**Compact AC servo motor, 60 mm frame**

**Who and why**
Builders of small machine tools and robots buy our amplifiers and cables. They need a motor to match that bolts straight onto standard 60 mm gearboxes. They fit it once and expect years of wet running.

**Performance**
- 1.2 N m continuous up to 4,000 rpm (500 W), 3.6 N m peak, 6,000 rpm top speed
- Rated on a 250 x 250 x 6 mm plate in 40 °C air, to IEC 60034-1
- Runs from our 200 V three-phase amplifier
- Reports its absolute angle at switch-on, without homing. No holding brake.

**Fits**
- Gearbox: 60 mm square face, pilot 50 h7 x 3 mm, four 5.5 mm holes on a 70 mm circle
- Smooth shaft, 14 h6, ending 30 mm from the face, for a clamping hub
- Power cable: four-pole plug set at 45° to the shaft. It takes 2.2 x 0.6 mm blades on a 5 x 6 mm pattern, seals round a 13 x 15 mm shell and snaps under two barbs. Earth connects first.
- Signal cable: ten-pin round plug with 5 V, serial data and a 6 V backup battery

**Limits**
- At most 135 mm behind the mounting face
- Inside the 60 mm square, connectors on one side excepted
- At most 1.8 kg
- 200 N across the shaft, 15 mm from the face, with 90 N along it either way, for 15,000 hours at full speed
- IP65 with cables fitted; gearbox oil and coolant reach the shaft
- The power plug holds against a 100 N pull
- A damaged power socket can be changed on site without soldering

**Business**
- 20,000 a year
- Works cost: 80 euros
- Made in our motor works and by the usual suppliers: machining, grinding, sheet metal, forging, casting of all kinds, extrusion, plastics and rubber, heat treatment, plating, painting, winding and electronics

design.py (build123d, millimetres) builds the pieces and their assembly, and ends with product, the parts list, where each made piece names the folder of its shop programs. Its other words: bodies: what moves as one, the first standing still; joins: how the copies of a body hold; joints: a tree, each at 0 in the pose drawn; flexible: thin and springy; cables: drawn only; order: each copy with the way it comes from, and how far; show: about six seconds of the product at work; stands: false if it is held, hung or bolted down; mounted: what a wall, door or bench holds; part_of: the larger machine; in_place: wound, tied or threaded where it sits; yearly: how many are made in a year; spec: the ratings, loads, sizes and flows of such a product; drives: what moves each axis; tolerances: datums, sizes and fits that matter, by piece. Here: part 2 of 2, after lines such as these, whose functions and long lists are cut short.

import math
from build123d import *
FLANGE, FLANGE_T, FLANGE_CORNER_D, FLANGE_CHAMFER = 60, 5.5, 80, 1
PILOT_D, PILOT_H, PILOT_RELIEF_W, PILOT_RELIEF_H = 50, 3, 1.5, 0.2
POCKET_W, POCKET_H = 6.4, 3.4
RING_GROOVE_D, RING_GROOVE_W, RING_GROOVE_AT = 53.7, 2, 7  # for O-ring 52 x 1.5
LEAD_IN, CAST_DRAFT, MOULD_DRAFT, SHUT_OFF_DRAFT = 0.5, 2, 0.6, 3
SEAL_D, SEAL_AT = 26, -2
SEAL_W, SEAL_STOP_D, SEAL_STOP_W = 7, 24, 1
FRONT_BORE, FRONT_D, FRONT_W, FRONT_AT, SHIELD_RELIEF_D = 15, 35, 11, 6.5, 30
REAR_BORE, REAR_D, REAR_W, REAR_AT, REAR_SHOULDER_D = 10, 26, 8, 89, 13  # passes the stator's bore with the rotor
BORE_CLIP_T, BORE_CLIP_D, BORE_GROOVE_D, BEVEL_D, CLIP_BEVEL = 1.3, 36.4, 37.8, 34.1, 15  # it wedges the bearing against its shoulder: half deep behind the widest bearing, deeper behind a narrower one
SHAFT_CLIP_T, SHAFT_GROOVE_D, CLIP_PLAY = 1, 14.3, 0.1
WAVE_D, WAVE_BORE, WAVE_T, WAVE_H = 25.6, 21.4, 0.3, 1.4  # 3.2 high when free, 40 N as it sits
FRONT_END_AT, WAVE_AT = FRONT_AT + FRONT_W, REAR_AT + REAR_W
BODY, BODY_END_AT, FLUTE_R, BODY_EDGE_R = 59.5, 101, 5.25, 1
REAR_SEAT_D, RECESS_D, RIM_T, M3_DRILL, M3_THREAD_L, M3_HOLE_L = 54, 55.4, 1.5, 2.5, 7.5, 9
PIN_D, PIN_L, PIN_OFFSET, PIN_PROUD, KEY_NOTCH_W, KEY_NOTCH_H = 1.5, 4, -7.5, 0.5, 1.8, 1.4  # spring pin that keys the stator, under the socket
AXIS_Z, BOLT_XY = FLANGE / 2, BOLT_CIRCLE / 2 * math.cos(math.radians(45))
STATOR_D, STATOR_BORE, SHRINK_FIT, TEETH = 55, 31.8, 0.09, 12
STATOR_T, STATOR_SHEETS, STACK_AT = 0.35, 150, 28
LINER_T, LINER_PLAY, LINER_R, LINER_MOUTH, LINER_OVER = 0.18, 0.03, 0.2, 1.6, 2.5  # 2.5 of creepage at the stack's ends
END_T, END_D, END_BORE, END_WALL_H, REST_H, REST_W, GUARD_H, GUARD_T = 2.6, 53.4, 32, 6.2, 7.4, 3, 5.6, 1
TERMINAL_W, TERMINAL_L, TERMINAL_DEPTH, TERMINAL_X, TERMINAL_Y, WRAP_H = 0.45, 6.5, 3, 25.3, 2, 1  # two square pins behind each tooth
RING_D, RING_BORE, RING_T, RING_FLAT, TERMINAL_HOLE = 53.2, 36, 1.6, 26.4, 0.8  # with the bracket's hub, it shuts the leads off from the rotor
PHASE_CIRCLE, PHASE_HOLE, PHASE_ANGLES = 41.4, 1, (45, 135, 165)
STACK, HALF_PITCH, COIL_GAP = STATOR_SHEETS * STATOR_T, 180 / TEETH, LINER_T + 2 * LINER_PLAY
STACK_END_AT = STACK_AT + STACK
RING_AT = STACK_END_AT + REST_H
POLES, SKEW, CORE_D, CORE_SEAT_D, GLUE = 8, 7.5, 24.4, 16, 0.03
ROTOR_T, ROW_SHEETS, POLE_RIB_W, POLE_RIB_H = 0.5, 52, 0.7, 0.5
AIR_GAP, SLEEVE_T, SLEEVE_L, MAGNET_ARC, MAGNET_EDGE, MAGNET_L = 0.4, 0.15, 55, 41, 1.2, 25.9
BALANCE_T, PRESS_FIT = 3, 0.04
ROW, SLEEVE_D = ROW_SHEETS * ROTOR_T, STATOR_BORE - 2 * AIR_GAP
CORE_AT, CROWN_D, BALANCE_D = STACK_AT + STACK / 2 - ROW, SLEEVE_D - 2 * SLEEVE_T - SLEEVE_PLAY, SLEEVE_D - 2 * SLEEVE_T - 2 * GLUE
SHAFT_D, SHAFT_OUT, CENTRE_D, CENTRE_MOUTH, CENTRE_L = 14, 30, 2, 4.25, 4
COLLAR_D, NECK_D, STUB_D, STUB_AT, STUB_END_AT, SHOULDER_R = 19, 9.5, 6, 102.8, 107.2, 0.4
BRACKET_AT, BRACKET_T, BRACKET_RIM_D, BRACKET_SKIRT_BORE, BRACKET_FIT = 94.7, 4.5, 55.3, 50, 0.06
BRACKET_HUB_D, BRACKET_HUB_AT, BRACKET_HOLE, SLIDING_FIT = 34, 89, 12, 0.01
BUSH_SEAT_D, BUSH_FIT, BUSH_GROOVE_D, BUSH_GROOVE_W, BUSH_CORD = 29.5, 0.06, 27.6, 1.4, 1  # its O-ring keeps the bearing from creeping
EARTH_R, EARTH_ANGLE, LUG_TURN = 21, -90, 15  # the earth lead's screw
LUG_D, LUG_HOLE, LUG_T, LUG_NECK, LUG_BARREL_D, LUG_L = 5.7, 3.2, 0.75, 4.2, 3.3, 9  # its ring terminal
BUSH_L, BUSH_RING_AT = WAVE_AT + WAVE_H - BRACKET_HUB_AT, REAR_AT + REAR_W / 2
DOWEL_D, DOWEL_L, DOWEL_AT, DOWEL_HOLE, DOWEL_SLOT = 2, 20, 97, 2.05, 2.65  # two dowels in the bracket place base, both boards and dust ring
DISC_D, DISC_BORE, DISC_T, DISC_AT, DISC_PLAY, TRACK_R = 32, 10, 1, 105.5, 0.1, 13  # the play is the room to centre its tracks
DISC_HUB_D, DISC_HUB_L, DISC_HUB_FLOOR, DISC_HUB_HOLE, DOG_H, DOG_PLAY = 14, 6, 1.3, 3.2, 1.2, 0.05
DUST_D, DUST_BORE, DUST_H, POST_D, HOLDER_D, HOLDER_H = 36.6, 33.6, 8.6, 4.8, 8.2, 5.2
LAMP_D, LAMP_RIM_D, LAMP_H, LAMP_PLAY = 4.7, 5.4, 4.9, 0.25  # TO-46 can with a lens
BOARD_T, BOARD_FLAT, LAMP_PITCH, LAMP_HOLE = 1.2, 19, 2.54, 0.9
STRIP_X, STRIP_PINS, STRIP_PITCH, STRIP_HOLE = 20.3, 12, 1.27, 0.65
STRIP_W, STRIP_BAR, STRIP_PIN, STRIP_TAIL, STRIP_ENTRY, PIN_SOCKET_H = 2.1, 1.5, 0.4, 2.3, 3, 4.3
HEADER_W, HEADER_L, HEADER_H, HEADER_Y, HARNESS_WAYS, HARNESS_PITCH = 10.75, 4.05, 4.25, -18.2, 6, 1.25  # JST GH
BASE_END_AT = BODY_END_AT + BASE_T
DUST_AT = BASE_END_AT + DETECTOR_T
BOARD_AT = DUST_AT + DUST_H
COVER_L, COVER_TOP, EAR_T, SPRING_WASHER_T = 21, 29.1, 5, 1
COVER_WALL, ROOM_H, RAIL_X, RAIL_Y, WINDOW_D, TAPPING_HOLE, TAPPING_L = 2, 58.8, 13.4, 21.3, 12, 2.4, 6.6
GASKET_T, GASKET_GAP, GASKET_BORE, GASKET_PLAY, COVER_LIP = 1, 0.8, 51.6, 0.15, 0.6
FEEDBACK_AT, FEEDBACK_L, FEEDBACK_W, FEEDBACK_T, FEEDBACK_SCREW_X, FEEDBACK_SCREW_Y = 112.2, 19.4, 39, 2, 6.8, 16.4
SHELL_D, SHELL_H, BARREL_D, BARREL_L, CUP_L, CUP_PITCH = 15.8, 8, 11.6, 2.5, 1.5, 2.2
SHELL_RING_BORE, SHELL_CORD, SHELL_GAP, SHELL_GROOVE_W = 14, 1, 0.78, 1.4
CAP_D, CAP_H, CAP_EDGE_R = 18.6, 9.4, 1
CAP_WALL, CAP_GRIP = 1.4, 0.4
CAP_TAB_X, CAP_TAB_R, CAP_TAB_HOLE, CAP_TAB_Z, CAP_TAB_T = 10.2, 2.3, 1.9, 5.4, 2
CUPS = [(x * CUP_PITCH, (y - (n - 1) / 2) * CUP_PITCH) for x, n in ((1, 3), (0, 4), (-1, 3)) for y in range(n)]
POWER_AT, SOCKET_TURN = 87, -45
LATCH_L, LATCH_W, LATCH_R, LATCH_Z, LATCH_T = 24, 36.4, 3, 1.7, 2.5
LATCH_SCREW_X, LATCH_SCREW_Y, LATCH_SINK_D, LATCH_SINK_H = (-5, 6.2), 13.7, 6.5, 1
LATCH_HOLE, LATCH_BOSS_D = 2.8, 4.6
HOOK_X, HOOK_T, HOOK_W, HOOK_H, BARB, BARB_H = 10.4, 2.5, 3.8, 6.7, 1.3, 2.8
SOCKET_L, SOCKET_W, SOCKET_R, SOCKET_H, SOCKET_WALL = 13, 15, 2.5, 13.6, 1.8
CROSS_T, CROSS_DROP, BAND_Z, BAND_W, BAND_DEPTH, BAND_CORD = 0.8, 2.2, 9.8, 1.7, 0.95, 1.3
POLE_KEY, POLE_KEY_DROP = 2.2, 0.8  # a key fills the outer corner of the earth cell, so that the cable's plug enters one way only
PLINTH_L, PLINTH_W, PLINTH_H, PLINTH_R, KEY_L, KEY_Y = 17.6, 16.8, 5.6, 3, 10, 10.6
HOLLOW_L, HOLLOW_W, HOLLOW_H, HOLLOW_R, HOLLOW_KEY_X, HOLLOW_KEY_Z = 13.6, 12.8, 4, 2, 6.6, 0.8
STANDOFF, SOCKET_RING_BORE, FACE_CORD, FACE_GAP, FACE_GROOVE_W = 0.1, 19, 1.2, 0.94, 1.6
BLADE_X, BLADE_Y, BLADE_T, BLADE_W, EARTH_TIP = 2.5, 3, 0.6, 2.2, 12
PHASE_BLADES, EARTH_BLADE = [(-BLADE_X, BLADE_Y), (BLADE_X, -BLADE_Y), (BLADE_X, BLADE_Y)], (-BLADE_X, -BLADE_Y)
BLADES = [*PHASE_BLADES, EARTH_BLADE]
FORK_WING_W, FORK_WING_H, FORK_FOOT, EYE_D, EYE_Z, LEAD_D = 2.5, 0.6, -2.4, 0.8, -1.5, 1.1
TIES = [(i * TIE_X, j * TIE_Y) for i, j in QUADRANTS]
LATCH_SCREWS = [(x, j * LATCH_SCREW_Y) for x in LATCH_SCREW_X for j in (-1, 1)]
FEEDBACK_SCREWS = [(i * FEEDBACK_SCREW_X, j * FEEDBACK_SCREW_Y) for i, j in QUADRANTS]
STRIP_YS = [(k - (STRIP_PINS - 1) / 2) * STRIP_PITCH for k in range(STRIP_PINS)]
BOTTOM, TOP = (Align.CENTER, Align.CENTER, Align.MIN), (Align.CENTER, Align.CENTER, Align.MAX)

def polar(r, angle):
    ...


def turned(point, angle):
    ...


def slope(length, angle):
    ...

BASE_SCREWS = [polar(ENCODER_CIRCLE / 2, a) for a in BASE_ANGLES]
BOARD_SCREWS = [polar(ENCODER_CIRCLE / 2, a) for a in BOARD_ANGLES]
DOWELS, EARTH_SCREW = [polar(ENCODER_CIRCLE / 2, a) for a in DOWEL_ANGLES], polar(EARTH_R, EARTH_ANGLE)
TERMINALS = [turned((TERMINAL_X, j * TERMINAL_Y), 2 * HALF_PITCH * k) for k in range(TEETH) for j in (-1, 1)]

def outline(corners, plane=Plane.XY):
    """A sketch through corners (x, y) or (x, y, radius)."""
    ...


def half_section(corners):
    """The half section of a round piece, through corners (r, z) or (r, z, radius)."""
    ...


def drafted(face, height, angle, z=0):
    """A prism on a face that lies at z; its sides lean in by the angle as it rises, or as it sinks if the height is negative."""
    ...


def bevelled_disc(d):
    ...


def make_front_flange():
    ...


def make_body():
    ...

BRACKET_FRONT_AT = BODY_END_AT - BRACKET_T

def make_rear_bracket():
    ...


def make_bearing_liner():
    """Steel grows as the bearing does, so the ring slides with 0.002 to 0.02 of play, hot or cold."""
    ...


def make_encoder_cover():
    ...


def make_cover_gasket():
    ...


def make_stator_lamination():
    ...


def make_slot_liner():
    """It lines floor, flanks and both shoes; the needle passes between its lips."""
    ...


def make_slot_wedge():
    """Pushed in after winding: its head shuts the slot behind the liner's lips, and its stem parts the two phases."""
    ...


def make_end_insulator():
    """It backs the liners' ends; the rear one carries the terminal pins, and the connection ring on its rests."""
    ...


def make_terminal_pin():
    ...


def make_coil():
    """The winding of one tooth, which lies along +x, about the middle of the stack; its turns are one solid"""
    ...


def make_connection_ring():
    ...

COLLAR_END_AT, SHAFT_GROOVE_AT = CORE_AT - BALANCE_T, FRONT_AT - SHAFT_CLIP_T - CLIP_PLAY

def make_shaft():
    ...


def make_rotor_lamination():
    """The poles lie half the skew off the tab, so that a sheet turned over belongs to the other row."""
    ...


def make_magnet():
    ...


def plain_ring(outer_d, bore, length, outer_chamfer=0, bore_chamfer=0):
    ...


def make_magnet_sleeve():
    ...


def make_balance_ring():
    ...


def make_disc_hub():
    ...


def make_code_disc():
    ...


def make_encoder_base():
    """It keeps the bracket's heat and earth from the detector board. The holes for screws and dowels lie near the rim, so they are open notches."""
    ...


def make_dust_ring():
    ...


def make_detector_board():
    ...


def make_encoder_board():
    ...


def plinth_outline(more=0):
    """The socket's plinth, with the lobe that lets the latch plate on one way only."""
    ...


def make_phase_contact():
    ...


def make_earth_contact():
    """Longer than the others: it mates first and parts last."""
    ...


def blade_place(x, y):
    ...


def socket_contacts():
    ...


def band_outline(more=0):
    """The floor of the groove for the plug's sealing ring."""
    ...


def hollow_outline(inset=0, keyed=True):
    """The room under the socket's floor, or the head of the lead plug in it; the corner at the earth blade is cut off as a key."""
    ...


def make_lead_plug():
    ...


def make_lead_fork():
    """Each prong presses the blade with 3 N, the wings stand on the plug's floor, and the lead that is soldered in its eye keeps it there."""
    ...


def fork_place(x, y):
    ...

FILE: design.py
def make_power_socket():
    mouth_l, mouth_w = SOCKET_L - 2 * SOCKET_WALL, SOCKET_W - 2 * SOCKET_WALL
    with BuildSketch() as shroud:
        RectangleRounded(SOCKET_L + 0.1, SOCKET_W + 0.1, SOCKET_R, rotation=SOCKET_TURN)
    with BuildSketch() as cell:
        RectangleRounded((mouth_l - CROSS_T) / 2, (mouth_w - CROSS_T) / 2, 0.6)
    cell_core = drafted(cell.face(), PLINTH_H + CROSS_DROP - SOCKET_H, MOULD_DRAFT, SOCKET_H - CROSS_DROP)
    corner = (-mouth_l / 2 - 0.2, -mouth_w / 2 - 0.2)
    key = outline([corner, (corner[0] + POLE_KEY + 0.4, corner[1]), (corner[0], corner[1] + POLE_KEY + 0.4)])
    key = drafted(Rotation(0, 0, SOCKET_TURN) * key, SOCKET_H - POLE_KEY_DROP - PLINTH_H, MOULD_DRAFT, PLINTH_H)
    hollow = [drafted(hollow_outline(keyed=keyed), top - STANDOFF, 1, STANDOFF) for keyed, top in ((False, HOLLOW_KEY_Z), (True, HOLLOW_H))]
    contacts = socket_contacts()
    with BuildPart() as socket:
        with BuildSketch(Plane.XY.offset(STANDOFF)):
            RectangleRounded(LATCH_L - 0.8, LATCH_W - 0.8, LATCH_R - 0.4)
            with Locations(*LATCH_SCREWS):
                Circle(LATCH_BOSS_D / 2 + 0.15, mode=Mode.SUBTRACT)
        extrude(amount=LATCH_Z - STANDOFF)
        add(drafted(plinth_outline(), PLINTH_H - LATCH_Z, 1, LATCH_Z))
        fillet(socket.faces().sort_by(Axis.Z)[-1].edges(), 0.7)
        add(drafted(shroud.face(), SOCKET_H - PLINTH_H, MOULD_DRAFT, PLINTH_H))
        chamfer(socket.faces().sort_by(Axis.Z)[-1].edges(), 0.5)
        with BuildSketch(Plane.XY.offset(SOCKET_H)):
            RectangleRounded(mouth_l, mouth_w, 0.6, rotation=SOCKET_TURN)
        extrude(amount=-CROSS_DROP, mode=Mode.SUBTRACT)
        with Locations(Rotation(0, 0, SOCKET_TURN)):  # four cells, parted by crossed ribs
            with GridLocations((mouth_l + CROSS_T) / 2, (mouth_w + CROSS_T) / 2, 2, 2):
                add(cell_core, mode=Mode.SUBTRACT)
        add(key)
        with BuildSketch(Plane.XY.offset(BAND_Z)):
            Circle(SOCKET_W)
            add(band_outline(), mode=Mode.SUBTRACT)
        extrude(amount=BAND_W / 2, both=True, mode=Mode.SUBTRACT)
        add(hollow, mode=Mode.SUBTRACT)
        with BuildSketch():
            Circle((SOCKET_RING_BORE + FACE_CORD + FACE_GROOVE_W) / 2)
            Circle((SOCKET_RING_BORE + FACE_CORD - FACE_GROOVE_W) / 2, mode=Mode.SUBTRACT)
        extrude(amount=FACE_GAP, mode=Mode.SUBTRACT)
        add(contacts, mode=Mode.SUBTRACT)
    return socket.part


def make_plug_seal():
    with BuildPart() as ring:
        path = band_outline(BAND_CORD / 2).outer_wire()
        with BuildSketch(Plane(path @ 0, z_dir=path % 0)):
            Circle(BAND_CORD / 2)
        sweep(path=path)
    return ring.part


def hook_block(inner, outer, height):
    """A drafted upright on the latch plate, between two distances from the socket's middle."""
    with BuildPart() as block:
        with BuildSketch(Plane.XY.offset(LATCH_Z + LATCH_T)):
            with Locations(((inner + outer) / 2, 0)):
                Rectangle(outer - inner, HOOK_W)
        extrude(amount=height, taper=SHUT_OFF_DRAFT)
    return block.part


def latch_hook():
    foot, top, back = LATCH_Z + LATCH_T, LATCH_Z + LATCH_T + HOOK_H, HOOK_X + HOOK_T
    side = [(HOOK_X, foot), (back + 1, foot), (back + 1, top - 1.9), (back - 0.9, top), (HOOK_X + 0.2, top), (HOOK_X - BARB + 0.05, top - BARB_H + 0.8),
            (HOOK_X - BARB, top - BARB_H), (HOOK_X - slope(HOOK_H - BARB_H, CAST_DRAFT), top - BARB_H)]
    with BuildPart() as hook:
        extrude(outline(side, Plane.XZ), amount=HOOK_W, both=True)
        add(hook_block(HOOK_X - 2 * BARB, back, HOOK_H), mode=Mode.INTERSECT)
    return hook.part


def latch_window():
    """The opening for the plinth, widened under each barb."""
    with BuildSketch() as sketch:
        add(plinth_outline(0.2))
        Rectangle(2 * HOOK_X, HOOK_W, rotation=SOCKET_TURN)
    return sketch.face()


def make_latch_plate():
    hook, window = latch_hook(), latch_window()
    with BuildPart() as plate:
        with BuildSketch(Plane.XY.offset(LATCH_Z)):
            RectangleRounded(LATCH_L, LATCH_W, LATCH_R)
        extrude(amount=LATCH_T, taper=CAST_DRAFT)
        fillet(plate.faces().sort_by(Axis.Z)[-1].edges(), 0.3)
        extrude(window, amount=LATCH_Z + LATCH_T, mode=Mode.SUBTRACT)
        with PolarLocations(0, 2, SOCKET_TURN):
            add(hook)
        with Locations(*LATCH_SCREWS):
            Cone(LATCH_BOSS_D / 2 - 0.08, LATCH_BOSS_D / 2, LATCH_Z, align=BOTTOM)  # stands on the body
            Cone(LATCH_HOLE / 2, LATCH_HOLE / 2 + 0.15, LATCH_Z + LATCH_T, align=BOTTOM, mode=Mode.SUBTRACT)
            with Locations((0, 0, LATCH_Z + LATCH_T)):
                Cone(LATCH_SINK_D / 2 - 0.1, LATCH_SINK_D / 2, LATCH_SINK_H, align=TOP, mode=Mode.SUBTRACT)
    return plate.part


def make_feedback_receptacle():
    with BuildPart() as receptacle:
        with BuildSketch():
            RectangleRounded(FEEDBACK_L, FEEDBACK_W, 2)
        extrude(amount=FEEDBACK_T)
        revolve(half_section([(0, FEEDBACK_T), (SHELL_D / 2, FEEDBACK_T), (SHELL_D / 2, FEEDBACK_T + SHELL_H - 0.4), (SHELL_D / 2 - 0.4, FEEDBACK_T + SHELL_H),
                              (SHELL_D / 2 - 1.3, FEEDBACK_T + SHELL_H), (SHELL_D / 2 - 1.3, FEEDBACK_T + 1), (0, FEEDBACK_T + 1)]), Axis.Z)
        Cylinder(BARREL_D / 2, BARREL_L, align=TOP)
        with Locations(*[(x, y, -BARREL_L - CUP_L) for x, y in CUPS]):
            Cylinder(0.45, BARREL_L + CUP_L + SHELL_H - 1, align=BOTTOM)
        with BuildSketch():
            Circle((SHELL_RING_BORE + SHELL_CORD + SHELL_GROOVE_W) / 2)
            Circle((SHELL_RING_BORE + SHELL_CORD - SHELL_GROOVE_W) / 2, mode=Mode.SUBTRACT)
        extrude(amount=SHELL_GAP, mode=Mode.SUBTRACT)
        with Locations(*FEEDBACK_SCREWS):
            Hole(1.6)
    return receptacle.part


def make_dust_cap():
    r, bore = CAP_D / 2, (SHELL_D - CAP_GRIP) / 2
    with BuildPart() as cap:
        revolve(half_section([(0, CAP_H), (r - 0.06, CAP_H, CAP_EDGE_R), (r, CAP_TAB_Z), (r - 0.06, 0), (bore + 0.4, 0), (bore + 0.09, 0.6), (bore, CAP_H - CAP_WALL), (0, CAP_H - CAP_WALL)]), Axis.Z)
        with BuildSketch(Plane.XY.offset(CAP_TAB_Z)):  # the tab for a tether
            with BuildLine():
                CenterArc((-CAP_TAB_X, 0), CAP_TAB_R, 0, 360)
                CenterArc((0, 0), r - 0.3, 0, 360)
            make_hull()
            Circle(r - CAP_WALL / 2, mode=Mode.SUBTRACT)
            with Locations((-CAP_TAB_X - 0.2, 0)):
                Circle(CAP_TAB_HOLE / 2, mode=Mode.SUBTRACT)
        extrude(amount=CAP_TAB_T)
    return cap.part


# ---------------------------------------------------------------- standard parts

def make_bearing_rings(bore, d, w):
    """Inner and outer ring of a sealed ball bearing; the outer one carries balls and seals."""
    between = bore + 0.32 * (d - bore)
    with BuildPart() as inner:
        add(plain_ring(between, bore, w, 0, LEAD_IN))
        with Locations((0, 0, w / 2)):
            Torus(between / 2 + w / 6, w / 4, mode=Mode.SUBTRACT)  # raceway
    with BuildPart() as outer:
        add(plain_ring(d, between + 0.2, w, 0.3))
        with Locations((0, 0, w / 2)):
            Torus(between / 2 + w / 6, w / 4 - 0.02)  # the row of balls
    return inner.part, outer.part


def make_oil_seal():
    """Its face, with a groove, a step and the dust lip, lies at z = 0."""
    r, h, w = FRONT_BORE / 2, (SEAL_D - FRONT_BORE) / 2, SEAL_W
    face = [(0.01, 0.03), (0.14, 0.01), (0.2, 0.07), (0.32, 0.07), (0.35, 0.03), (0.62, 0.03), (0.65, 0.09), (0.72, 0.09), (0.75, 0)]
    case = [(0.93, 0), (1, 0.1), (1, 0.9), (0.93, 1), (0.76, 1), (0.72, 0.95), (0.72, 0.28)]
    lip = [(0.3, 0.28), (0.25, 0.42), (0.3, 0.56), (0.3, 0.76), (0.36, 0.8), (0.36, 0.88), (0.3, 0.95), (0.23, 0.95), (0, 0.72), (0.15, 0.38), (0.13, 0.16)]
    with BuildPart() as seal:
        with BuildSketch(Plane.XZ):
            with BuildLine():
                Polyline(*[(r + a * h, b * w) for a, b in face + case], *[(r + a * w, b * w) for a, b in lip], close=True)
            make_face()
            with Locations((r + 0.34 * w, 0.66 * w)):
                Circle(0.07 * w)  # garter spring
        revolve(axis=Axis.Z)
    return seal.part


def make_bore_circlip(lug=5.4, width=3.4, hole=2.5, gap=6.8):
    outer, blank = BORE_CLIP_D / 2, bevelled_disc(BORE_GROOVE_D)
    reach, across = outer - lug + hole, gap / 2 + hole
    turn = math.asin(across / reach)
    with BuildPart() as ring:
        with BuildSketch() as flat:
            Circle(outer + width)
            with Locations((0, -0.2 * width)):
                Circle(outer - 0.8 * width, mode=Mode.SUBTRACT)
            with Locations(Rotation(0, 0, math.degrees(turn))):
                with Locations((-gap / 4, -outer)):
                    Rectangle(2 * hole + gap / 2, 2 * lug)
            mirror(about=Plane.YZ)
            Circle(outer, mode=Mode.INTERSECT)
            Rectangle(gap, 2 * outer, align=(Align.CENTER, Align.MAX), mode=Mode.SUBTRACT)
            fillet(flat.vertices(), 0.2 * width)
            with Locations(*[(side * across, -reach * math.cos(turn)) for side in (-1, 1)]):
                Circle(hole / 2, mode=Mode.SUBTRACT)
        extrude(amount=BORE_CLIP_T)
        add(blank, mode=Mode.INTERSECT)
    return ring.part


def make_shaft_circlip(lug=3.6, width=2.2, hole=1.7, lug_w=3.4, gap=3.3):
    inner, across = SHAFT_GROOVE_D / 2, (gap + lug_w) / 2
    with BuildPart() as ring:
        with BuildSketch() as flat:
            with Locations((0, 0.2 * width)):
                Circle(inner + 0.8 * width)
            with Locations((-across, -0.6 * inner), (across, -0.6 * inner)):
                Rectangle(lug_w, inner + lug, align=(Align.CENTER, Align.MAX))
            Circle(inner + lug, mode=Mode.INTERSECT)
            Circle(inner, mode=Mode.SUBTRACT)
            Rectangle(gap, inner + 2 * lug, align=(Align.CENTER, Align.MAX), mode=Mode.SUBTRACT)
            fillet(flat.vertices(), 0.15 * width)
            down = math.sqrt((inner + lug - hole) ** 2 - across**2)
            with Locations((-across, -down), (across, -down)):
                Circle(hole / 2, mode=Mode.SUBTRACT)
        extrude(amount=SHAFT_CLIP_T)
    return ring.part


def make_wave_washer():
    wave = (WAVE_H - WAVE_T) / 2
    rims = [Edge.make_spline([(*polar(d / 2, a), wave + polar(wave, 3 * a)[0]) for a in range(0, 360, 10)], periodic=True) for d in (WAVE_BORE, WAVE_D)]
    with BuildPart() as washer:
        extrude(Face.make_surface_from_curves(*rims), amount=WAVE_T, dir=(0, 0, 1))
    return washer.part


def make_o_ring(bore, cord):
    with BuildPart() as ring:
        Torus((bore + cord) / 2, cord / 2)
    return ring.part


def make_cap_screw(length, d=3, head_d=5.5, key=2.5):
    with BuildPart() as screw:
        revolve(half_section([(0, -length), (0.38 * d, -length), (d / 2, 0.12 * d - length), (d / 2, 0), (head_d / 2, 0), (head_d / 2, d, 0.3), (0, d)]), Axis.Z)
        with BuildSketch(Plane.XY.offset(d)):
            RegularPolygon(key / 2, 6, major_radius=False)
        extrude(amount=-0.55 * d, mode=Mode.SUBTRACT)
    return screw.part


def make_pan_screw(d, length, head_d, head_h, pointed=False):
    tip = [(0.1 * d, -length), (d / 2, 0.8 * d - length)] if pointed else [(0.38 * d, -length), (d / 2, 0.12 * d - length)]
    with BuildPart() as screw:
        revolve(half_section([(0, -length), *tip, (d / 2, 0), (head_d / 2, 0), (head_d / 2, 0.7 * head_h, 0.3 * head_h), (0.25 * head_d, head_h, head_h), (0, head_h)]), Axis.Z)
        for plane in (Plane.XZ, Plane.YZ):  # cross recess
            recess = [(-0.33 * head_d, head_h), (-0.08 * head_d, 0.25 * head_h), (0.08 * head_d, 0.25 * head_h), (0.33 * head_d, head_h)]
            extrude(outline(recess, plane), amount=0.07 * head_d, both=True, mode=Mode.SUBTRACT)
    return screw.part


def make_sems_screw(length):
    """An M3 pan head screw with its captive spring washer, whose underside lies at z = 0."""
    screw = make_pan_screw(3, length, 5.6, 2.4)
    with BuildPart() as sems:
        add(plain_ring(5.6, 2.8, SPRING_WASHER_T, 0.15))
        with Locations((0, 0, SPRING_WASHER_T)):
            add(screw)
    return sems.part


def make_dowel():
    with BuildPart() as dowel:
        Cylinder(DOWEL_D / 2, DOWEL_L, align=BOTTOM)
        chamfer(dowel.edges().filter_by(GeomType.CIRCLE), DOWEL_D / 10)
    return dowel.part


def make_spring_pin(wall=0.3, slot=0.2):
    with BuildPart() as pin:
        add(plain_ring(PIN_D, PIN_D - 2 * wall, PIN_L, wall / 2))
        Box(slot, PIN_D, PIN_L, align=(Align.CENTER, Align.MAX, Align.MIN), mode=Mode.SUBTRACT)
    return pin.part


def make_earth_terminal():
    with BuildPart() as terminal:
        with BuildSketch():
            Circle(LUG_D / 2)
            Rectangle(LUG_NECK + LUG_T, LUG_BARREL_D - 0.5, align=(Align.MIN, Align.CENTER))
            Circle(LUG_HOLE / 2, mode=Mode.SUBTRACT)
        extrude(amount=LUG_T)
        with BuildSketch(Plane.YZ.offset(LUG_NECK)):
            with Locations((0, LUG_BARREL_D / 2 + 0.05)):
                Circle(LUG_BARREL_D / 2)
                Circle(LUG_BARREL_D / 2 - LUG_T, mode=Mode.SUBTRACT)
        extrude(amount=LUG_L - LUG_NECK)
    return terminal.part


def make_lamp():
    with BuildPart() as lamp:
        revolve(half_section([(0, 0), (LAMP_RIM_D / 2, 0), (LAMP_RIM_D / 2, 0.3), (LAMP_D / 2, 0.3), (LAMP_D / 2, LAMP_H - 1.4), (LAMP_D / 2 - 0.3, LAMP_H - 1.4),
                              (LAMP_D / 2 - 0.3, LAMP_H, 1.3), (0, LAMP_H)]), Axis.Z)
        with Locations((0, LAMP_PITCH / 2), (0, -LAMP_PITCH / 2)):
            Box(0.5, 0.5, BOARD_T + 1, align=TOP)
    return lamp.part


def make_pin_strip():
    top = DUST_H - PIN_SOCKET_H - 0.3
    with BuildPart() as strip:
        for z, align in ((0, BOTTOM), (top, TOP)):
            with Locations((0, 0, z)):
                Box(STRIP_W, STRIP_PINS * STRIP_PITCH, STRIP_BAR, align=align)
        with Locations(*[(0, y, -STRIP_TAIL) for y in STRIP_YS]):
            Box(STRIP_PIN, STRIP_PIN, STRIP_TAIL + top + STRIP_ENTRY, align=BOTTOM)
    return strip.part


def make_pin_socket():
    """Its openings face +z, and have the size at which the springs bear on the pins."""
    with BuildPart() as socket:
        Box(STRIP_W, STRIP_PINS * STRIP_PITCH, PIN_SOCKET_H, align=BOTTOM)
        with Locations(*[(0, y) for y in STRIP_YS]):
            Box(STRIP_PIN, STRIP_PIN, STRIP_TAIL, align=TOP)
            with Locations((0, 0, PIN_SOCKET_H)):
                Box(STRIP_PIN - PRESS_FIT, STRIP_PIN - PRESS_FIT, PIN_SOCKET_H - 0.3, align=TOP, mode=Mode.SUBTRACT)
    return socket.part


def make_harness_header():
    """Its mouth faces -y, at y = 0."""
    with BuildPart() as header:
        Box(HEADER_W, HEADER_L, HEADER_H, align=(Align.CENTER, Align.MIN, Align.MIN))
        with Locations((0, 0, HEADER_H / 2)):
            Box(HEADER_W - 1.2, 2 * (HEADER_L - 1.2), HEADER_H - 1, mode=Mode.SUBTRACT)
    return header.part


def make_harness_plug():
    with BuildPart() as plug:
        with Locations((0, 0, HEADER_H / 2)):
            Box(HEADER_W - 1.2 + PRESS_FIT, HEADER_L - 1.2, HEADER_H - 1 + PRESS_FIT, align=(Align.CENTER, Align.MIN, Align.CENTER))
            Box(HEADER_W, 1.8, HEADER_H - 0.2, align=(Align.CENTER, Align.MAX, Align.CENTER))
    return plug.part


# ---------------------------------------------------------------- places

def on_axis(at=0, x=0, y=0, turn=0, flip=False):
    """A place so far behind the mounting face, with z along the shaft (toward the front if flipped)."""
    return Location((0, 0, AXIS_Z)) * Location(Plane.YZ) * Location((x, y, at), (0, 0, turn)) * Rotation(180 * flip, 0, 0)


def on_power(x=0, y=0, z=0):
    return Location((POWER_AT + x, y, AXIS_Z + BODY / 2 + z))


def on_feedback(x=0, y=0, z=0):
    return Location((FEEDBACK_AT + x, y, AXIS_Z + COVER_TOP + z))


if __name__ == "__main__":
    stator_sheet, rotor_sheet, liner, insulator, coil = make_stator_lamination(), make_rotor_lamination(), make_slot_liner(), make_end_insulator(), make_coil()
    magnet, balance_ring, phase_contact = make_magnet(), make_balance_ring(), make_phase_contact()
    wedge, terminal_pin, fork, dowel = make_slot_wedge(), make_terminal_pin(), make_lead_fork(), make_dowel()
    front_inner, front_outer = make_bearing_rings(FRONT_BORE, FRONT_D, FRONT_W)
    rear_inner, rear_outer = make_bearing_rings(REAR_BORE, REAR_D, REAR_W)
    cap_screw, cover_screw, latch_screw = make_cap_screw(8), make_sems_screw(12), make_pan_screw(2.5, 6, 4.5, 1.7)
    base_screw, board_screw, tapping_screw = make_pan_screw(2, 6, 4, 1.6), make_pan_screw(2, 16, 4, 1.6), make_pan_screw(2.9, 8, 5.5, 2.4, pointed=True)
    header_place = on_axis(BOARD_AT + BOARD_T, 0, HEADER_Y)
    assembly = Compound(children=[
        on_axis() * make_body(),  # Body-1
        on_axis() * make_front_flange(),  # Front flange-1
        on_axis() * make_rear_bracket(),  # Rear bracket-1
        on_axis(BRACKET_HUB_AT) * make_bearing_liner(),  # Bearing liner-1
        on_axis(BUSH_RING_AT) * make_o_ring((REAR_D + BUSH_GROOVE_D) / 2 - BUSH_CORD, BUSH_CORD),  # Liner O-ring-1
        *[on_axis(DOWEL_AT, x, y) * dowel for x, y in DOWELS],  # Encoder dowel
        on_axis(BRACKET_FRONT_AT, *EARTH_SCREW, turn=LUG_TURN, flip=True) * make_earth_terminal(),  # Earth terminal-1
        on_axis(BRACKET_FRONT_AT - LUG_T, *EARTH_SCREW, flip=True) * make_sems_screw(6),  # Earth screw-1
        on_power(PIN_OFFSET, z=PIN_PROUD - PIN_L) * make_spring_pin(),  # Stator pin-1
        *[on_axis(POCKET_H, x, y, flip=True) * cap_screw for x, y in TIES],  # Flange screw, thread lock
        on_axis(RING_GROOVE_AT + RING_GROOVE_W / 2) * make_o_ring(RING_GROOVE_D - 0.3, 1.5),  # Flange O-ring-1
        on_axis(SEAL_AT) * make_oil_seal(),  # Oil seal-1
        on_axis(FRONT_AT) * front_outer,  # Front bearing outer ring-1
        on_axis(FRONT_AT) * front_inner,  # Front bearing inner ring-1
        on_axis(FRONT_END_AT) * make_bore_circlip(),  # Bore circlip-1
        on_axis(FRONT_AT - SHAFT_CLIP_T) * make_shaft_circlip(),  # Shaft circlip-1
        on_axis(REAR_AT) * rear_outer,  # Rear bearing outer ring-1
        on_axis(REAR_AT) * rear_inner,  # Rear bearing inner ring-1
        on_axis(WAVE_AT) * make_wave_washer(),  # Wave washer-1
        *[on_axis(STACK_AT + k * STATOR_T) * stator_sheet for k in range(STATOR_SHEETS)],  # Stator lamination
        *[on_axis(STACK_AT - LINER_OVER, turn=HALF_PITCH * (2 * k + 1)) * liner for k in range(TEETH)],  # Slot liner
        *[on_axis(STACK_AT - LINER_OVER, turn=HALF_PITCH * (2 * k + 1)) * wedge for k in range(TEETH)],  # Slot wedge
        on_axis(STACK_AT, flip=True) * insulator,  # End insulator-1
        on_axis(STACK_END_AT) * insulator,  # End insulator-2
        *[on_axis(STACK_END_AT + END_WALL_H - TERMINAL_DEPTH, x, y, turn=2 * HALF_PITCH * (k // 2)) * terminal_pin for k, (x, y) in enumerate(TERMINALS)],  # Terminal pin
        *[on_axis(STACK_AT + STACK / 2, turn=2 * HALF_PITCH * k) * coil for k in range(TEETH)],  # Stator coil
        on_axis(RING_AT) * make_connection_ring(),  # Connection ring-1
        on_axis() * make_shaft(),  # Shaft-1
        *[on_axis(CORE_AT + (k + 0.5) * ROTOR_T, flip=k >= ROW_SHEETS) * rotor_sheet for k in range(2 * ROW_SHEETS)],  # Rotor lamination
        *[on_axis(CORE_AT + (row + 0.5) * ROW, turn=(0.5 - row) * SKEW + k * 360 / POLES) * magnet for row in (0, 1) for k in range(POLES)],  # Rotor magnet
        *[on_axis(at) * balance_ring for at in (COLLAR_END_AT, CORE_AT + 2 * ROW)],  # Balance ring

        on_axis(CORE_AT + ROW - SLEEVE_L / 2) * make_magnet_sleeve(),  # Magnet sleeve-1
        on_axis(BODY_END_AT) * make_encoder_base(),  # Encoder base-1
        *[on_axis(DUST_AT, x, y) * base_screw for x, y in BASE_SCREWS],  # Base screw, thread lock
        on_axis(BASE_END_AT) * make_detector_board(),  # Detector board-1
        on_axis(DUST_AT, STRIP_X) * make_pin_strip(),  # Pin strip-1
        on_axis(STUB_AT) * make_disc_hub(),  # Disc hub-1
        on_axis(DISC_AT) * make_code_disc(),  # Encoder disc-1
        on_axis(STUB_AT + DISC_HUB_L) * cap_screw,  # Hub screw, thread lock-1
        on_axis(DUST_AT) * make_dust_ring(),  # Dust ring-1
        on_axis(BOARD_AT, TRACK_R, flip=True) * make_lamp(),  # Emitter-1
        on_axis(BOARD_AT, STRIP_X, flip=True) * make_pin_socket(),  # Pin socket-1
        on_axis(BOARD_AT) * make_encoder_board(),  # Encoder board-1
        *[on_axis(BOARD_AT + BOARD_T, x, y) * board_screw for x, y in BOARD_SCREWS],  # Board screw, thread lock
        header_place * make_harness_header(),  # Harness header-1
        header_place * make_harness_plug(),  # Harness plug-1
        on_axis(BODY_END_AT - (GASKET_T - GASKET_GAP) / 2) * make_cover_gasket(),  # Cover gasket-1
        on_axis(BODY_END_AT) * make_encoder_cover(),  # Encoder cover-1
        *[on_axis(BODY_END_AT + EAR_T, x, y) * cover_screw for x, y in TIES],  # Cover screw
        on_feedback(z=SHELL_GAP / 2) * make_o_ring(SHELL_RING_BORE, SHELL_CORD),  # Receptacle O-ring-1
        on_feedback() * make_feedback_receptacle(),  # Feedback receptacle-1
        *[on_feedback(x, y, FEEDBACK_T) * Rotation(0, 0, 20) * tapping_screw for x, y in FEEDBACK_SCREWS],  # Receptacle screw
        on_feedback(z=FEEDBACK_T + SHELL_H + CAP_WALL - CAP_H) * make_dust_cap(),  # Dust cap-1
        on_power() * make_lead_plug(),  # Lead plug-1
        *[on_power() * fork_place(*at) * fork for at in BLADES],  # Lead fork
        on_power(z=FACE_GAP / 2) * make_o_ring(SOCKET_RING_BORE, FACE_CORD),  # Socket O-ring-1
        on_power() * make_power_socket(),  # Power socket-1
        *[on_power() * blade_place(*at) * phase_contact for at in PHASE_BLADES],  # Phase contact
        on_power() * blade_place(*EARTH_BLADE) * make_earth_contact(),  # Earth contact-1
        on_power(z=BAND_Z) * make_plug_seal(),  # Plug O-ring-1
        on_power() * make_latch_plate(),  # Latch plate-1
        *[on_power(x, y, LATCH_Z + LATCH_T - LATCH_SINK_H) * latch_screw for x, y in LATCH_SCREWS],  # Latch screw, thread lock
    ])


def copies(name, count):
    return [f"{name}-{k + 1}" for k in range(count)]


def put(names, way, travel):
    return {"put": [names] if isinstance(names, str) else names, "from": way, "travel": travel}


def stacked(name, sheets):
    return {"group": name, "steps": [put(sheet, REAR, 1) for sheet in sheets]}


def made(name, material, finish):
    return {name: {"folder": name.lower().replace(" ", "_"), "material": material, "finish": finish}}


def sems(length, finish, grams):
    return {"bought": f"pan head screw M3 x {length} with captive spring washer", "material": "steel", "finish": finish, "grams": grams,
            "threads": [{"male": True, "d": 3, "pitch": 0.5, "from": [0, 0, 0], "to": [0, 0, SPRING_WASHER_T - length]}]}


def out_of_plug(blade, across):
    """From a fork's eye back inside the plug's collar, so far across, and down behind the ring."""
    x, y = turned(blade, SOCKET_TURN)
    return [["frame", [POWER_AT + x, y, AXIS_Z + BODY / 2 + EYE_Z], [1, (across - y) / 4, -0.1] if x < BLADE_X else [0.5, 0, -1]],
            ["frame", [RING_AT + RING_T + 2.6, across, AXIS_Z + TERMINAL_X], [0.4, across / 8, -1]]]


def round_the_hub(at, r, angle, way):
    y, z = polar(r, angle)
    return ["frame", [at, y, AXIS_Z + z], [0, *polar(way, angle + 90)]]


def phase_lead(blade, across, angle, lane):
    """From the lead plug round behind the ring, and into its pad from the rear."""
    way, behind, (y, z) = math.copysign(1, angle - 90), RING_AT + RING_T, polar(PHASE_CIRCLE / 2, angle)
    return {"d": LEAD_D, "finish": "white plastic", "through": [
        *out_of_plug(blade, across), round_the_hub(behind + 4 + lane, PHASE_CIRCLE / 2 + 1 - 2 * lane, angle - way * (12 + 3 * lane), way), ["frame", [behind, y, AXIS_Z + z], [-1, 0, 0]]]}


def earth_lead():
    """From the lead plug half round the hub to its terminal: so long that it is screwed to the bracket before that goes in."""
    (y, z), (way_y, way_z), behind = EARTH_SCREW, polar(1, LUG_TURN), BRACKET_FRONT_AT - LUG_BARREL_D / 2
    return {"d": LEAD_D, "finish": "green plastic", "through": [
        *out_of_plug(EARTH_BLADE, 1.8), *[round_the_hub(behind + 0.4, EARTH_R - 1.5, angle, -1) for angle in (55, 10, -35)],
        ["frame", [behind, y + LUG_L * way_y, AXIS_Z + z + LUG_L * way_z], [0, -way_y, -way_z]]]}


def feedback_lead(k):
    """From the plug round behind the board, in a bow that lets the cover come off, and up to a solder cup of the receptacle."""
    y, (cup_x, cup_y) = (k - (HARNESS_WAYS - 1) / 2) * HARNESS_PITCH, CUPS[(0, 3, 1, 5, 2, 6)[k]]
    x, low, back = BOARD_AT + BOARD_T + HEADER_H / 2, AXIS_Z + HEADER_Y - 1.8, BODY_END_AT + COVER_L - COVER_WALL - 0.6
    return {"d": 0.6, "finish": ("red", "yellow", "black", "blue", "white", "green")[k] + " plastic", "through": [
        ["frame", [x, y, low], [0, 0, -1]], ["frame", [(x + back) / 2, y, low - (back - x) / 2], [1, 0, 0]], ["frame", [back, y, low], [0, 0, 1]],
        ["frame", [back, y - 11, AXIS_Z - 3], [0, 0, 1]], ["frame", [back, y, AXIS_Z + 14], [0, 0, 1]],
        ["frame", [FEEDBACK_AT + cup_x, cup_y, AXIS_Z + COVER_TOP - BARREL_L - CUP_L], [0, 0, 1]]]}


FRONT, REAR, ABOVE = [-1, 0, 0], [1, 0, 0], [0, 0, 1]
STATOR_STACK, ROTOR_STACK = copies("Stator lamination", STATOR_SHEETS), copies("Rotor lamination", 2 * ROW_SHEETS)
MAGNETS, COILS, LINERS = copies("Rotor magnet", 2 * POLES), copies("Stator coil", TEETH), copies("Slot liner", TEETH)
WEDGES, PINS, ENCODER_DOWELS = copies("Slot wedge", TEETH), copies("Terminal pin", 2 * TEETH), copies("Encoder dowel", 2)
FRONT_BEARING = "sealed ball bearing 6202 C3, 15 x 35 x 11, with grease for 150 C"  # both rings are tight, which leaves about 0.009 of its 0.011 to 0.025 of play
REAR_BEARING = "sealed ball bearing 6000 C3, 10 x 26 x 8, with grease for 150 C"  # its inner ring is tight, and warmer than the outer one
CONTACTS, FORKS = [*copies("Phase contact", 3), "Earth contact-1"], copies("Lead fork", 4)

product = {
    "name": "AC servo motor",
    "yearly": 20000,
    "pieces": {
        **made("Body", "aluminium 6063-T6", "#1c1c1e paint"),
        **made("Front flange", "aluminium A380", "aluminium"),  # its rim is painted black
        **made("Rear bracket", "aluminium A380", "aluminium"),
        **made("Bearing liner", "steel C45", "bright steel"),
        **made("Shaft", "steel C45", "bright steel"),
        **made("Stator lamination", "electrical steel M270-35A", "grey steel"),
        **made("Slot liner", "PET", "#efe8d0 plastic"),
        **made("Slot wedge", "PPSU", "#b89a5e plastic"),
        **made("End insulator", "PPS-GF40", "black plastic"),
        **made("Connection ring", "FR4", "green plastic"),
        **made("Rotor lamination", "electrical steel M400-50A", "grey steel"),
        **made("Balance ring", "brass C360", "brass"),
        **made("Magnet sleeve", "stainless steel 304", "stainless steel"),
        **made("Encoder base", "PPS-GF40", "black plastic"),
        **made("Disc hub", "aluminium 6061-T6", "aluminium"),
        **made("Dust ring", "PBT-GF30 V0", "black plastic"),
        **made("Detector board", "FR4", "green plastic"),
        **made("Encoder board", "FR4", "green plastic"),
        **made("Cover gasket", "rubber FKM", "black rubber"),
        **made("Encoder cover", "PBT-GF30 V0", "#d62f32 plastic"),
        **made("Dust cap", "TPE", "#202022 plastic"),
        **made("Power socket", "PBT-GF30 V0", "#202022 plastic"),
        **made("Phase contact", "brass C260", "tin"),
        **made("Earth contact", "brass C260", "tin"),
        **made("Lead plug", "PBT-GF30 V0", "#e6e2d6 plastic"),
        "Lead fork": {"folder": "lead_fork", "material": "phosphor bronze", "finish": "tin", "flexible": True},
        **made("Latch plate", "zinc", "nickel"),
        "Stator coil": {"bought": "enamelled copper wire 0.265 mm, grade 2, class H, 178 turns wound on the tooth", "material": "copper", "finish": "copper", "grams": 12},
        "Terminal pin": {"bought": "square solder terminal pin 0.45 x 0.45 x 6.5, tinned", "material": "phosphor bronze", "finish": "tin", "grams": 0.012},
        "Rotor magnet": {"bought": "neodymium arc magnet N45SH, 26 x 9.4 x 3, ground to 0.03, nickel-plated", "material": "neodymium", "finish": "nickel", "grams": 4.5},
        "Front bearing outer ring": {"bought": FRONT_BEARING, "material": "bearing steel 100Cr6", "finish": "bright steel", "grams": 33},
        "Front bearing inner ring": {"bought": FRONT_BEARING, "material": "bearing steel 100Cr6", "finish": "bright steel", "grams": 12},
        "Rear bearing outer ring": {"bought": REAR_BEARING, "material": "bearing steel 100Cr6", "finish": "bright steel", "grams": 14},
        "Rear bearing inner ring": {"bought": REAR_BEARING, "material": "bearing steel 100Cr6", "finish": "bright steel", "grams": 5},
        "Oil seal": {"bought": "rotary shaft seal 15 x 26 x 7, type AS with dust lip, fkm", "material": "rubber FKM", "finish": "black rubber", "grams": 5.5},
        "Bore circlip": {"bought": "bevelled bore circlip VHO-137 for a 35 bore, 1.3 thick, 15 degrees", "material": "spring steel", "finish": "blackened spring steel", "grams": 2.9, "flexible": True},
        "Shaft circlip": {"bought": "shaft circlip DIN 471 15 x 1, groove 14.3 x 1.1", "material": "spring steel", "finish": "blackened spring steel", "grams": 0.7, "flexible": True},
        "Wave washer": {"bought": "wave spring washer for bearing 6000, 25.6 x 21.4 x 0.3, 40 N", "material": "spring steel", "finish": "bright steel", "grams": 0.37, "flexible": True},
        "Stator pin": {"bought": "slotted spring pin ISO 8752 1.5 x 4, heavy duty", "material": "spring steel", "finish": "oiled spring steel", "grams": 0.035, "flexible": True},
        "Encoder dowel": {"bought": "ISO2338 2x20"},
        "Earth terminal": {"bought": "bare crimp ring terminal M3, AWG 22 to 16", "material": "copper, tinned", "finish": "tin", "grams": 0.42},
        "Flange O-ring": {"bought": "O-ring 52 x 1.5 FKM, stretched into its groove", "material": "rubber FKM", "finish": "black rubber", "grams": 0.55},
        "Liner O-ring": {"bought": "O-ring 26 x 1 FKM, greased", "material": "rubber FKM", "finish": "black rubber", "grams": 0.12},
        "Socket O-ring": {"bought": "O-ring 19 x 1.2 FKM", "material": "rubber FKM", "finish": "black rubber", "grams": 0.13},
        "Receptacle O-ring": {"bought": "ORING 14x1"},
        "Plug O-ring": {"bought": "O-ring 14 x 1.3 FKM, stretched round the socket", "material": "rubber FKM", "finish": "black rubber", "grams": 0.1},
        "Encoder disc": {"bought": "glass encoder code disc 32 x 10 x 1, three chrome nonius tracks of 256, 255 and 240 lines", "material": "glass", "finish": "clear", "grams": 1.8},
        "Emitter": {"bought": "infrared encoder LED iC-TL85, TO-46 with collimating lens, 850 nm, 20 mA, 125 C", "material": "steel", "finish": "nickel", "grams": 0.3},
        "Pin strip": {"bought": "board stacker 1 x 12, 1.27 mm pitch", "material": "PA6", "finish": "black plastic", "grams": 0.4},
        "Pin socket": {"bought": "pin header, female 1x12, 1.27 mm pitch, 4.3 mm high", "material": "PBT", "finish": "black plastic", "grams": 0.2},
        "Harness header": {"bought": "JST GH header SM06B-GHS-TB, six ways, 105 C", "material": "PA6", "finish": "white plastic", "grams": 0.2},
        "Harness plug": {"bought": "JST GH plug GHR-06V-S, six ways, keyed", "material": "PBT", "finish": "white plastic", "grams": 0.2},
        "Feedback receptacle": {"bought": "JAE JN2 flanged receptacle, 10 pins, 3 A, IP67", "material": "PBT-GF30", "finish": "#202022 plastic", "grams": 4.5},
        "Flange screw, thread lock": {"bought": "ISO4762 M3x8", "finish": "blackened steel"},
        "Hub screw, thread lock": {"bought": "ISO4762 M3x8", "finish": "blackened steel"},
        "Cover screw": sems(12, "blackened steel", 0.9),
        "Earth screw": sems(6, "zinc steel", 0.7),
        "Base screw, thread lock": {"bought": "ISO7045 M2x6", "finish": "zinc steel"},
        "Board screw, thread lock": {"bought": "ISO7045 M2x16", "finish": "zinc steel"},
        "Receptacle screw": {"bought": "TAPPING 2.9x8", "finish": "blackened steel"},
        "Latch screw, thread lock": {"bought": "pan head screw JIS B 1111 M2.5 x 6", "material": "steel", "finish": "zinc steel", "grams": 0.4,
                                     "threads": [{"male": True, "d": 2.5, "pitch": 0.45, "from": [0, 0, 0], "to": [0, 0, -6]}]},
    },
    "bodies": {
        "frame": ["Body-1"],
        "rotor": ["Shaft-1", *ROTOR_STACK, *MAGNETS, *copies("Balance ring", 2), "Magnet sleeve-1", "Front bearing inner ring-1", "Rear bearing inner ring-1",
                  "Shaft circlip-1", "Disc hub-1", "Encoder disc-1", "Hub screw, thread lock-1"],
    },
    "joins": [
        ["Rear bracket-1", "Body-1", "press"], ["Oil seal-1", "Front flange-1", "press"],
        ["Front bearing outer ring-1", "Front flange-1", "press"],  # with retaining compound, which holds it when the flange is hot
        ["Bearing liner-1", "Rear bracket-1", "press"], *[[pin, "Rear bracket-1", "press"] for pin in ENCODER_DOWELS],
        ["Front bearing inner ring-1", "Shaft-1", "press"], ["Rear bearing inner ring-1", "Shaft-1", "press"],
        *[[a, b, "glue"] for stack in (STATOR_STACK, ROTOR_STACK) for a, b in zip(stack, stack[1:])],  # bonding varnish on the strip
        *[[sheet, "Body-1", "press"] for sheet in STATOR_STACK],  # shrunk in, with the body at 150 C
        ["Stator pin-1", "Body-1", "press"],
        *[[liner, STATOR_STACK[STATOR_SHEETS // 2], "glue"] for liner in LINERS],  # the impregnating varnish bonds each liner to all sheets and to its coils
        *[[wedge, liner, "glue"] for wedge, liner in zip(WEDGES, LINERS)],  # by the varnish too
        ["End insulator-1", STATOR_STACK[0], "glue"], ["End insulator-2", STATOR_STACK[-1], "glue"],
        *[[coil, "End insulator-2", "tie"] for coil in COILS],  # each is wound round its tooth and both insulators
        *[[pin, "End insulator-2", "press"] for pin in PINS],
        *[[pin, other, "solder"] for k, pin in enumerate(PINS) for other in (COILS[k // 2], "Connection ring-1")],
        *[[ring, "Shaft-1", "press"] for ring in copies("Balance ring", 2)],
        *[[ROTOR_STACK[row * ROW_SHEETS + ROW_SHEETS // 2], "Shaft-1", "glue"] for row in (0, 1)],  # all sheets of a core are glued, and their tabs carry the torque
        *[[magnet, "Magnet sleeve-1", "glue"] for magnet in MAGNETS],  # epoxy also bonds each magnet to all sheets of its core, and that carries the torque
        *[[ring, "Magnet sleeve-1", "glue"] for ring in copies("Balance ring", 2)],
        ["Encoder disc-1", "Disc hub-1", "glue"],
        ["Pin strip-1", "Detector board-1", "solder"], ["Pin socket-1", "Encoder board-1", "solder"], ["Emitter-1", "Encoder board-1", "solder"],
        ["Harness header-1", "Encoder board-1", "solder"],
        ["Harness plug-1", "Harness header-1", "press"], ["Pin strip-1", "Pin socket-1", "press"],  # plugged, and held by their contact springs
        *[["Power socket-1", blade, "overmould"] for blade in CONTACTS],
        *[[fork, blade, "clamp"] for fork, blade in zip(FORKS, CONTACTS)],
        ["Dust cap-1", "Feedback receptacle-1", "press"],
    ],
    "joints": [{"name": "shaft", "type": "hinge", "on": "frame", "moves": "rotor", "at": [FRONT_AT, 0, AXIS_Z], "axis": [1, 0, 0]}],
    # All twelve coils drive all sixteen magnets: 0.45 N m an ampere when hot, and 180 V between the leads at 6,000 rpm. One of each is named
    "drives": [{"joint": "shaft", "by": ["Stator coil-1", "Rotor magnet-1"], "rated": 1.2, "peak": 3.6, "speed": 36000, "brake": False}],
    # The class F winding has 1.85 ohms a phase. On a 250 x 250 x 6 plate in air of 40 C, at 1.2 N m and 4,000 rpm, it loses 57 W and reaches 125 C, the body 107 C.
    # Rails, all from the amplifier in its cabinet, which also holds the fuses, the current limit, the winding's thermal model and the stop circuit:
    #   U, V, W: 200 V, 2.7 A lasting and 8.7 A at peak; phase contacts, forks of the lead plug, three PTFE leads of AWG 22, connection ring, twelve coils in star.
    #   Earth: the earth contact, its fork, a lead of AWG 22, and a screw of its own in the rear bracket, which is shrunk into bare metal of the body.
    #   5 V, 0.1 A: feedback receptacle, six leads of AWG 30 with the battery, the data pair and the shield, encoder board.
    #   6 V from the backup battery: stepped down to 4 V on the encoder board, so that it takes the load only while the 5 V is off.
    #   3.3 V from the encoder board's regulator: controller, line driver and, by a switch, the thermistor and, over the pin strip, the detector board, whose array feeds the emitter.
    "cables": [*[phase_lead(*lead) for lead in zip(PHASE_BLADES, (4, -3.6, -0.6), PHASE_ANGLES, (0, 0, 1.2))], earth_lead(), *[feedback_lead(k) for k in range(HARNESS_WAYS)]],
    "order": [
        put("Body-1", ABOVE, 80),
        {"group": "stator", "steps": [
            *[put(sheet, REAR, 1) for sheet in STATOR_STACK],
            put(LINERS, REAR, 60), put("End insulator-1", FRONT, 10), put("End insulator-2", REAR, 10), put(PINS, REAR, 8),
            {"put": COILS, "in_place": "wound"},
            put(WEDGES, FRONT, 65), put("Connection ring-1", REAR, 10)]},
        put("@stator", FRONT, 90), put("Stator pin-1", ABOVE, 6),
        # The plug comes with its four leads on. They go in first, and the phases are soldered to the ring through the body's open rear end.
        {"group": "leads", "steps": [put("Lead plug-1", ABOVE, 5), put(FORKS, ABOVE, 8)]},
        put("@leads", ABOVE, 10),
        {"group": "bracket", "steps": [put("Rear bracket-1", REAR, 5), put("Bearing liner-1", FRONT, 12), put("Liner O-ring-1", FRONT, 8), put(ENCODER_DOWELS, REAR, 8),
                                       put("Earth terminal-1", FRONT, 12), put("Earth screw-1", FRONT, 15)]},
        put("@bracket", REAR, 20),  # the body's end is warmed, so it slips in and its nose drops into the pocket
        put("Wave washer-1", FRONT, 100),
        {"group": "rotor", "steps": [
            put("Shaft-1", ABOVE, 20), put("Balance ring-1", REAR, 85),
            stacked("front core", ROTOR_STACK[:ROW_SHEETS]), put("@front core", REAR, 80), put(MAGNETS[:POLES], REAR, 80),
            stacked("rear core", ROTOR_STACK[ROW_SHEETS:]), put("@rear core", REAR, 55), put(MAGNETS[POLES:], REAR, 55),
            put("Balance ring-2", REAR, 30), put("Magnet sleeve-1", REAR, 85),
            put(["Rear bearing inner ring-1", "Rear bearing outer ring-1"], REAR, 25),
            {"group": "flange", "steps": [
                put("Front flange-1", ABOVE, 20),
                put(["Front bearing outer ring-1", "Front bearing inner ring-1"], REAR, 20), put("Bore circlip-1", REAR, 10), put("Flange O-ring-1", REAR, 20)]},
            put("@flange", FRONT, 55), put("Shaft circlip-1", FRONT, 40), put("Oil seal-1", FRONT, 40)]},
        put("@rotor", FRONT, 115),
        put(copies("Flange screw, thread lock", 4), FRONT, 15),
        # the socket is moulded round its contacts
        {"group": "socket", "steps": [put(CONTACTS, ABOVE, 20), put("Power socket-1", ABOVE, 20), put("Plug O-ring-1", ABOVE, 8), put("Socket O-ring-1", [0, 0, -1], 5)]},
        put("@socket", ABOVE, 10), put("Latch plate-1", ABOVE, 16), put(copies("Latch screw, thread lock", 4), ABOVE, 15),
        put("Encoder base-1", REAR, 18),
        {"group": "detector", "steps": [put("Detector board-1", REAR, 5), put("Pin strip-1", REAR, 5)]},
        put("@detector", REAR, 18), put(copies("Base screw, thread lock", 2), REAR, 12),
        put("Disc hub-1", REAR, 14), put("Hub screw, thread lock-1", REAR, 15),
        put("Encoder disc-1", REAR, 14),  # while the shaft turns, a camera centres its tracks within 0.005; then light cures the glue
        put("Dust ring-1", REAR, 16),
        {"group": "board", "steps": [put("Encoder board-1", REAR, 5), put("Harness header-1", REAR, 5), put(["Pin socket-1", "Emitter-1"], FRONT, 5)]},
        put("@board", REAR, 8), put(copies("Board screw, thread lock", 3), REAR, 20),  # the controller then stores the disc's angle to the poles, and its error over a turn
        put("Cover gasket-1", REAR, 18),
        put("Harness plug-1", [0, 0, -1], 14),  # it hangs on the cover's leads, and is plugged in with the cover held just behind its seat
        {"group": "cover", "steps": [put("Encoder cover-1", REAR, 5), put("Receptacle O-ring-1", ABOVE, 5), put("Feedback receptacle-1", ABOVE, 8),
                                     put(copies("Receptacle screw", 4), ABOVE, 18)]},
        put("@cover", REAR, 20), put(copies("Cover screw", 4), REAR, 30), put("Dust cap-1", ABOVE, 12),
    ],
    "show": [{"move": {"shaft": 90}, "seconds": 1}, {"move": {"shaft": -180}, "seconds": 1.2}, {"move": {"shaft": 1440}, "seconds": 2.6, "steady": True}, {"move": {"shaft": 0}, "seconds": 1.6}],
    "stands": False,
    "mounted": ["Front flange-1"],
    "part_of": "servo axis of a machine tool or robot, with its amplifier",
    "tolerances": {
        "Shaft": {"datums": [[0, (FRONT_BORE + COLLAR_D) / 4, FRONT_END_AT], [0, FRONT_BORE / 2, FRONT_AT + FRONT_W / 2]], "features": [
            {"at": [0, SHAFT_D / 2, -SHAFT_OUT / 2], "size": "h6", "position": 0.02, "ra": 0.8},
            {"at": [0, FRONT_BORE / 2, FRONT_AT + FRONT_W / 2], "size": [0, 0.009], "ra": 0.4},  # about k5
            {"at": [0, REAR_BORE / 2, REAR_AT + REAR_W / 2], "size": [0, 0.007], "position": 0.01, "ra": 0.4},
            {"at": [0, CORE_SEAT_D / 2, CORE_AT + ROW], "size": "h5"},
            {"at": [0, STUB_D / 2, (STUB_AT + STUB_END_AT) / 2], "size": "h6", "position": 0.01}]},
        "Front flange": {"datums": [[0, (FLANGE + PILOT_D) / 4 + 0.5, 0], [0, PILOT_D / 2, -PILOT_H / 2]], "features": [
            {"at": [0, PILOT_D / 2, -PILOT_H / 2], "size": "h7", "ra": 1.6},
            {"at": [0, FRONT_D / 2, FRONT_AT + FRONT_W / 2], "size": [-0.025, 0], "position": 0.03, "ra": 0.8},  # M7
            {"at": [0, SEAL_D / 2, SEAL_AT + SEAL_W / 2], "size": "H8", "position": 0.05, "ra": 1.6}]},
        "Rear bracket": {"features": [{"at": [0, BUSH_SEAT_D / 2, BUSH_RING_AT], "size": "H6", "position": 0.02, "ra": 0.8},
                                      {"at": [0, (REAR_SEAT_D + BRACKET_FIT) / 2, BRACKET_FRONT_AT + 1], "size": [-0.02, 0]},
                                      *[{"at": [x, y, BRACKET_FRONT_AT + 2], "d": DOWEL_D, "size": [-0.01, 0], "position": 0.05} for x, y in DOWELS]]},
        "Bearing liner": {"features": [{"at": [0, (REAR_D + SLIDING_FIT) / 2, REAR_W - 1], "size": [-0.008, 0.001], "position": 0.01, "ra": 0.4},
                                       {"at": [0, (BUSH_SEAT_D + BUSH_FIT) / 2, BUSH_L / 2], "size": "h6"}]},
        "Disc hub": {"features": [{"at": [0, (STUB_D + SLIDING_FIT) / 2, DISC_HUB_L / 2], "size": "H6"}, {"at": [0, (DISC_BORE - DISC_PLAY) / 2, DISC_AT - STUB_AT + DISC_T], "size": "h8"}]},
        "Body": {"features": [{"at": [STATOR_D / 2, 0, STACK_AT + STACK / 2], "size": "H6"}, {"at": [REAR_SEAT_D / 2, 0, BRACKET_FRONT_AT], "size": "H6"}]},
        "Balance ring": {"features": [{"at": [0, (CORE_SEAT_D - PRESS_FIT) / 2, BALANCE_T / 2], "size": [0, 0.012]}, {"at": [0, BALANCE_D / 2, BALANCE_T / 2], "size": "h8"}]},
    },
    "spec": {"size": [152, 60, 73.5], "grams": 1500, "volts": 200, "watts": 500, "ip": 65, "rpm": 6000, "mates": [["Front flange-1", "PCD 70"]],
             "loads": [{"on": "Shaft-1", "newtons": 200, "way": [0, 0, -1], "at": [-SHAFT_OUT / 2, 0, AXIS_Z]}, {"on": "Shaft-1", "newtons": 90, "way": [1, 0, 0], "at": [-SHAFT_OUT, 0, AXIS_Z]},
                       {"joint": "shaft", "newton_metres": 3.6}]},
}
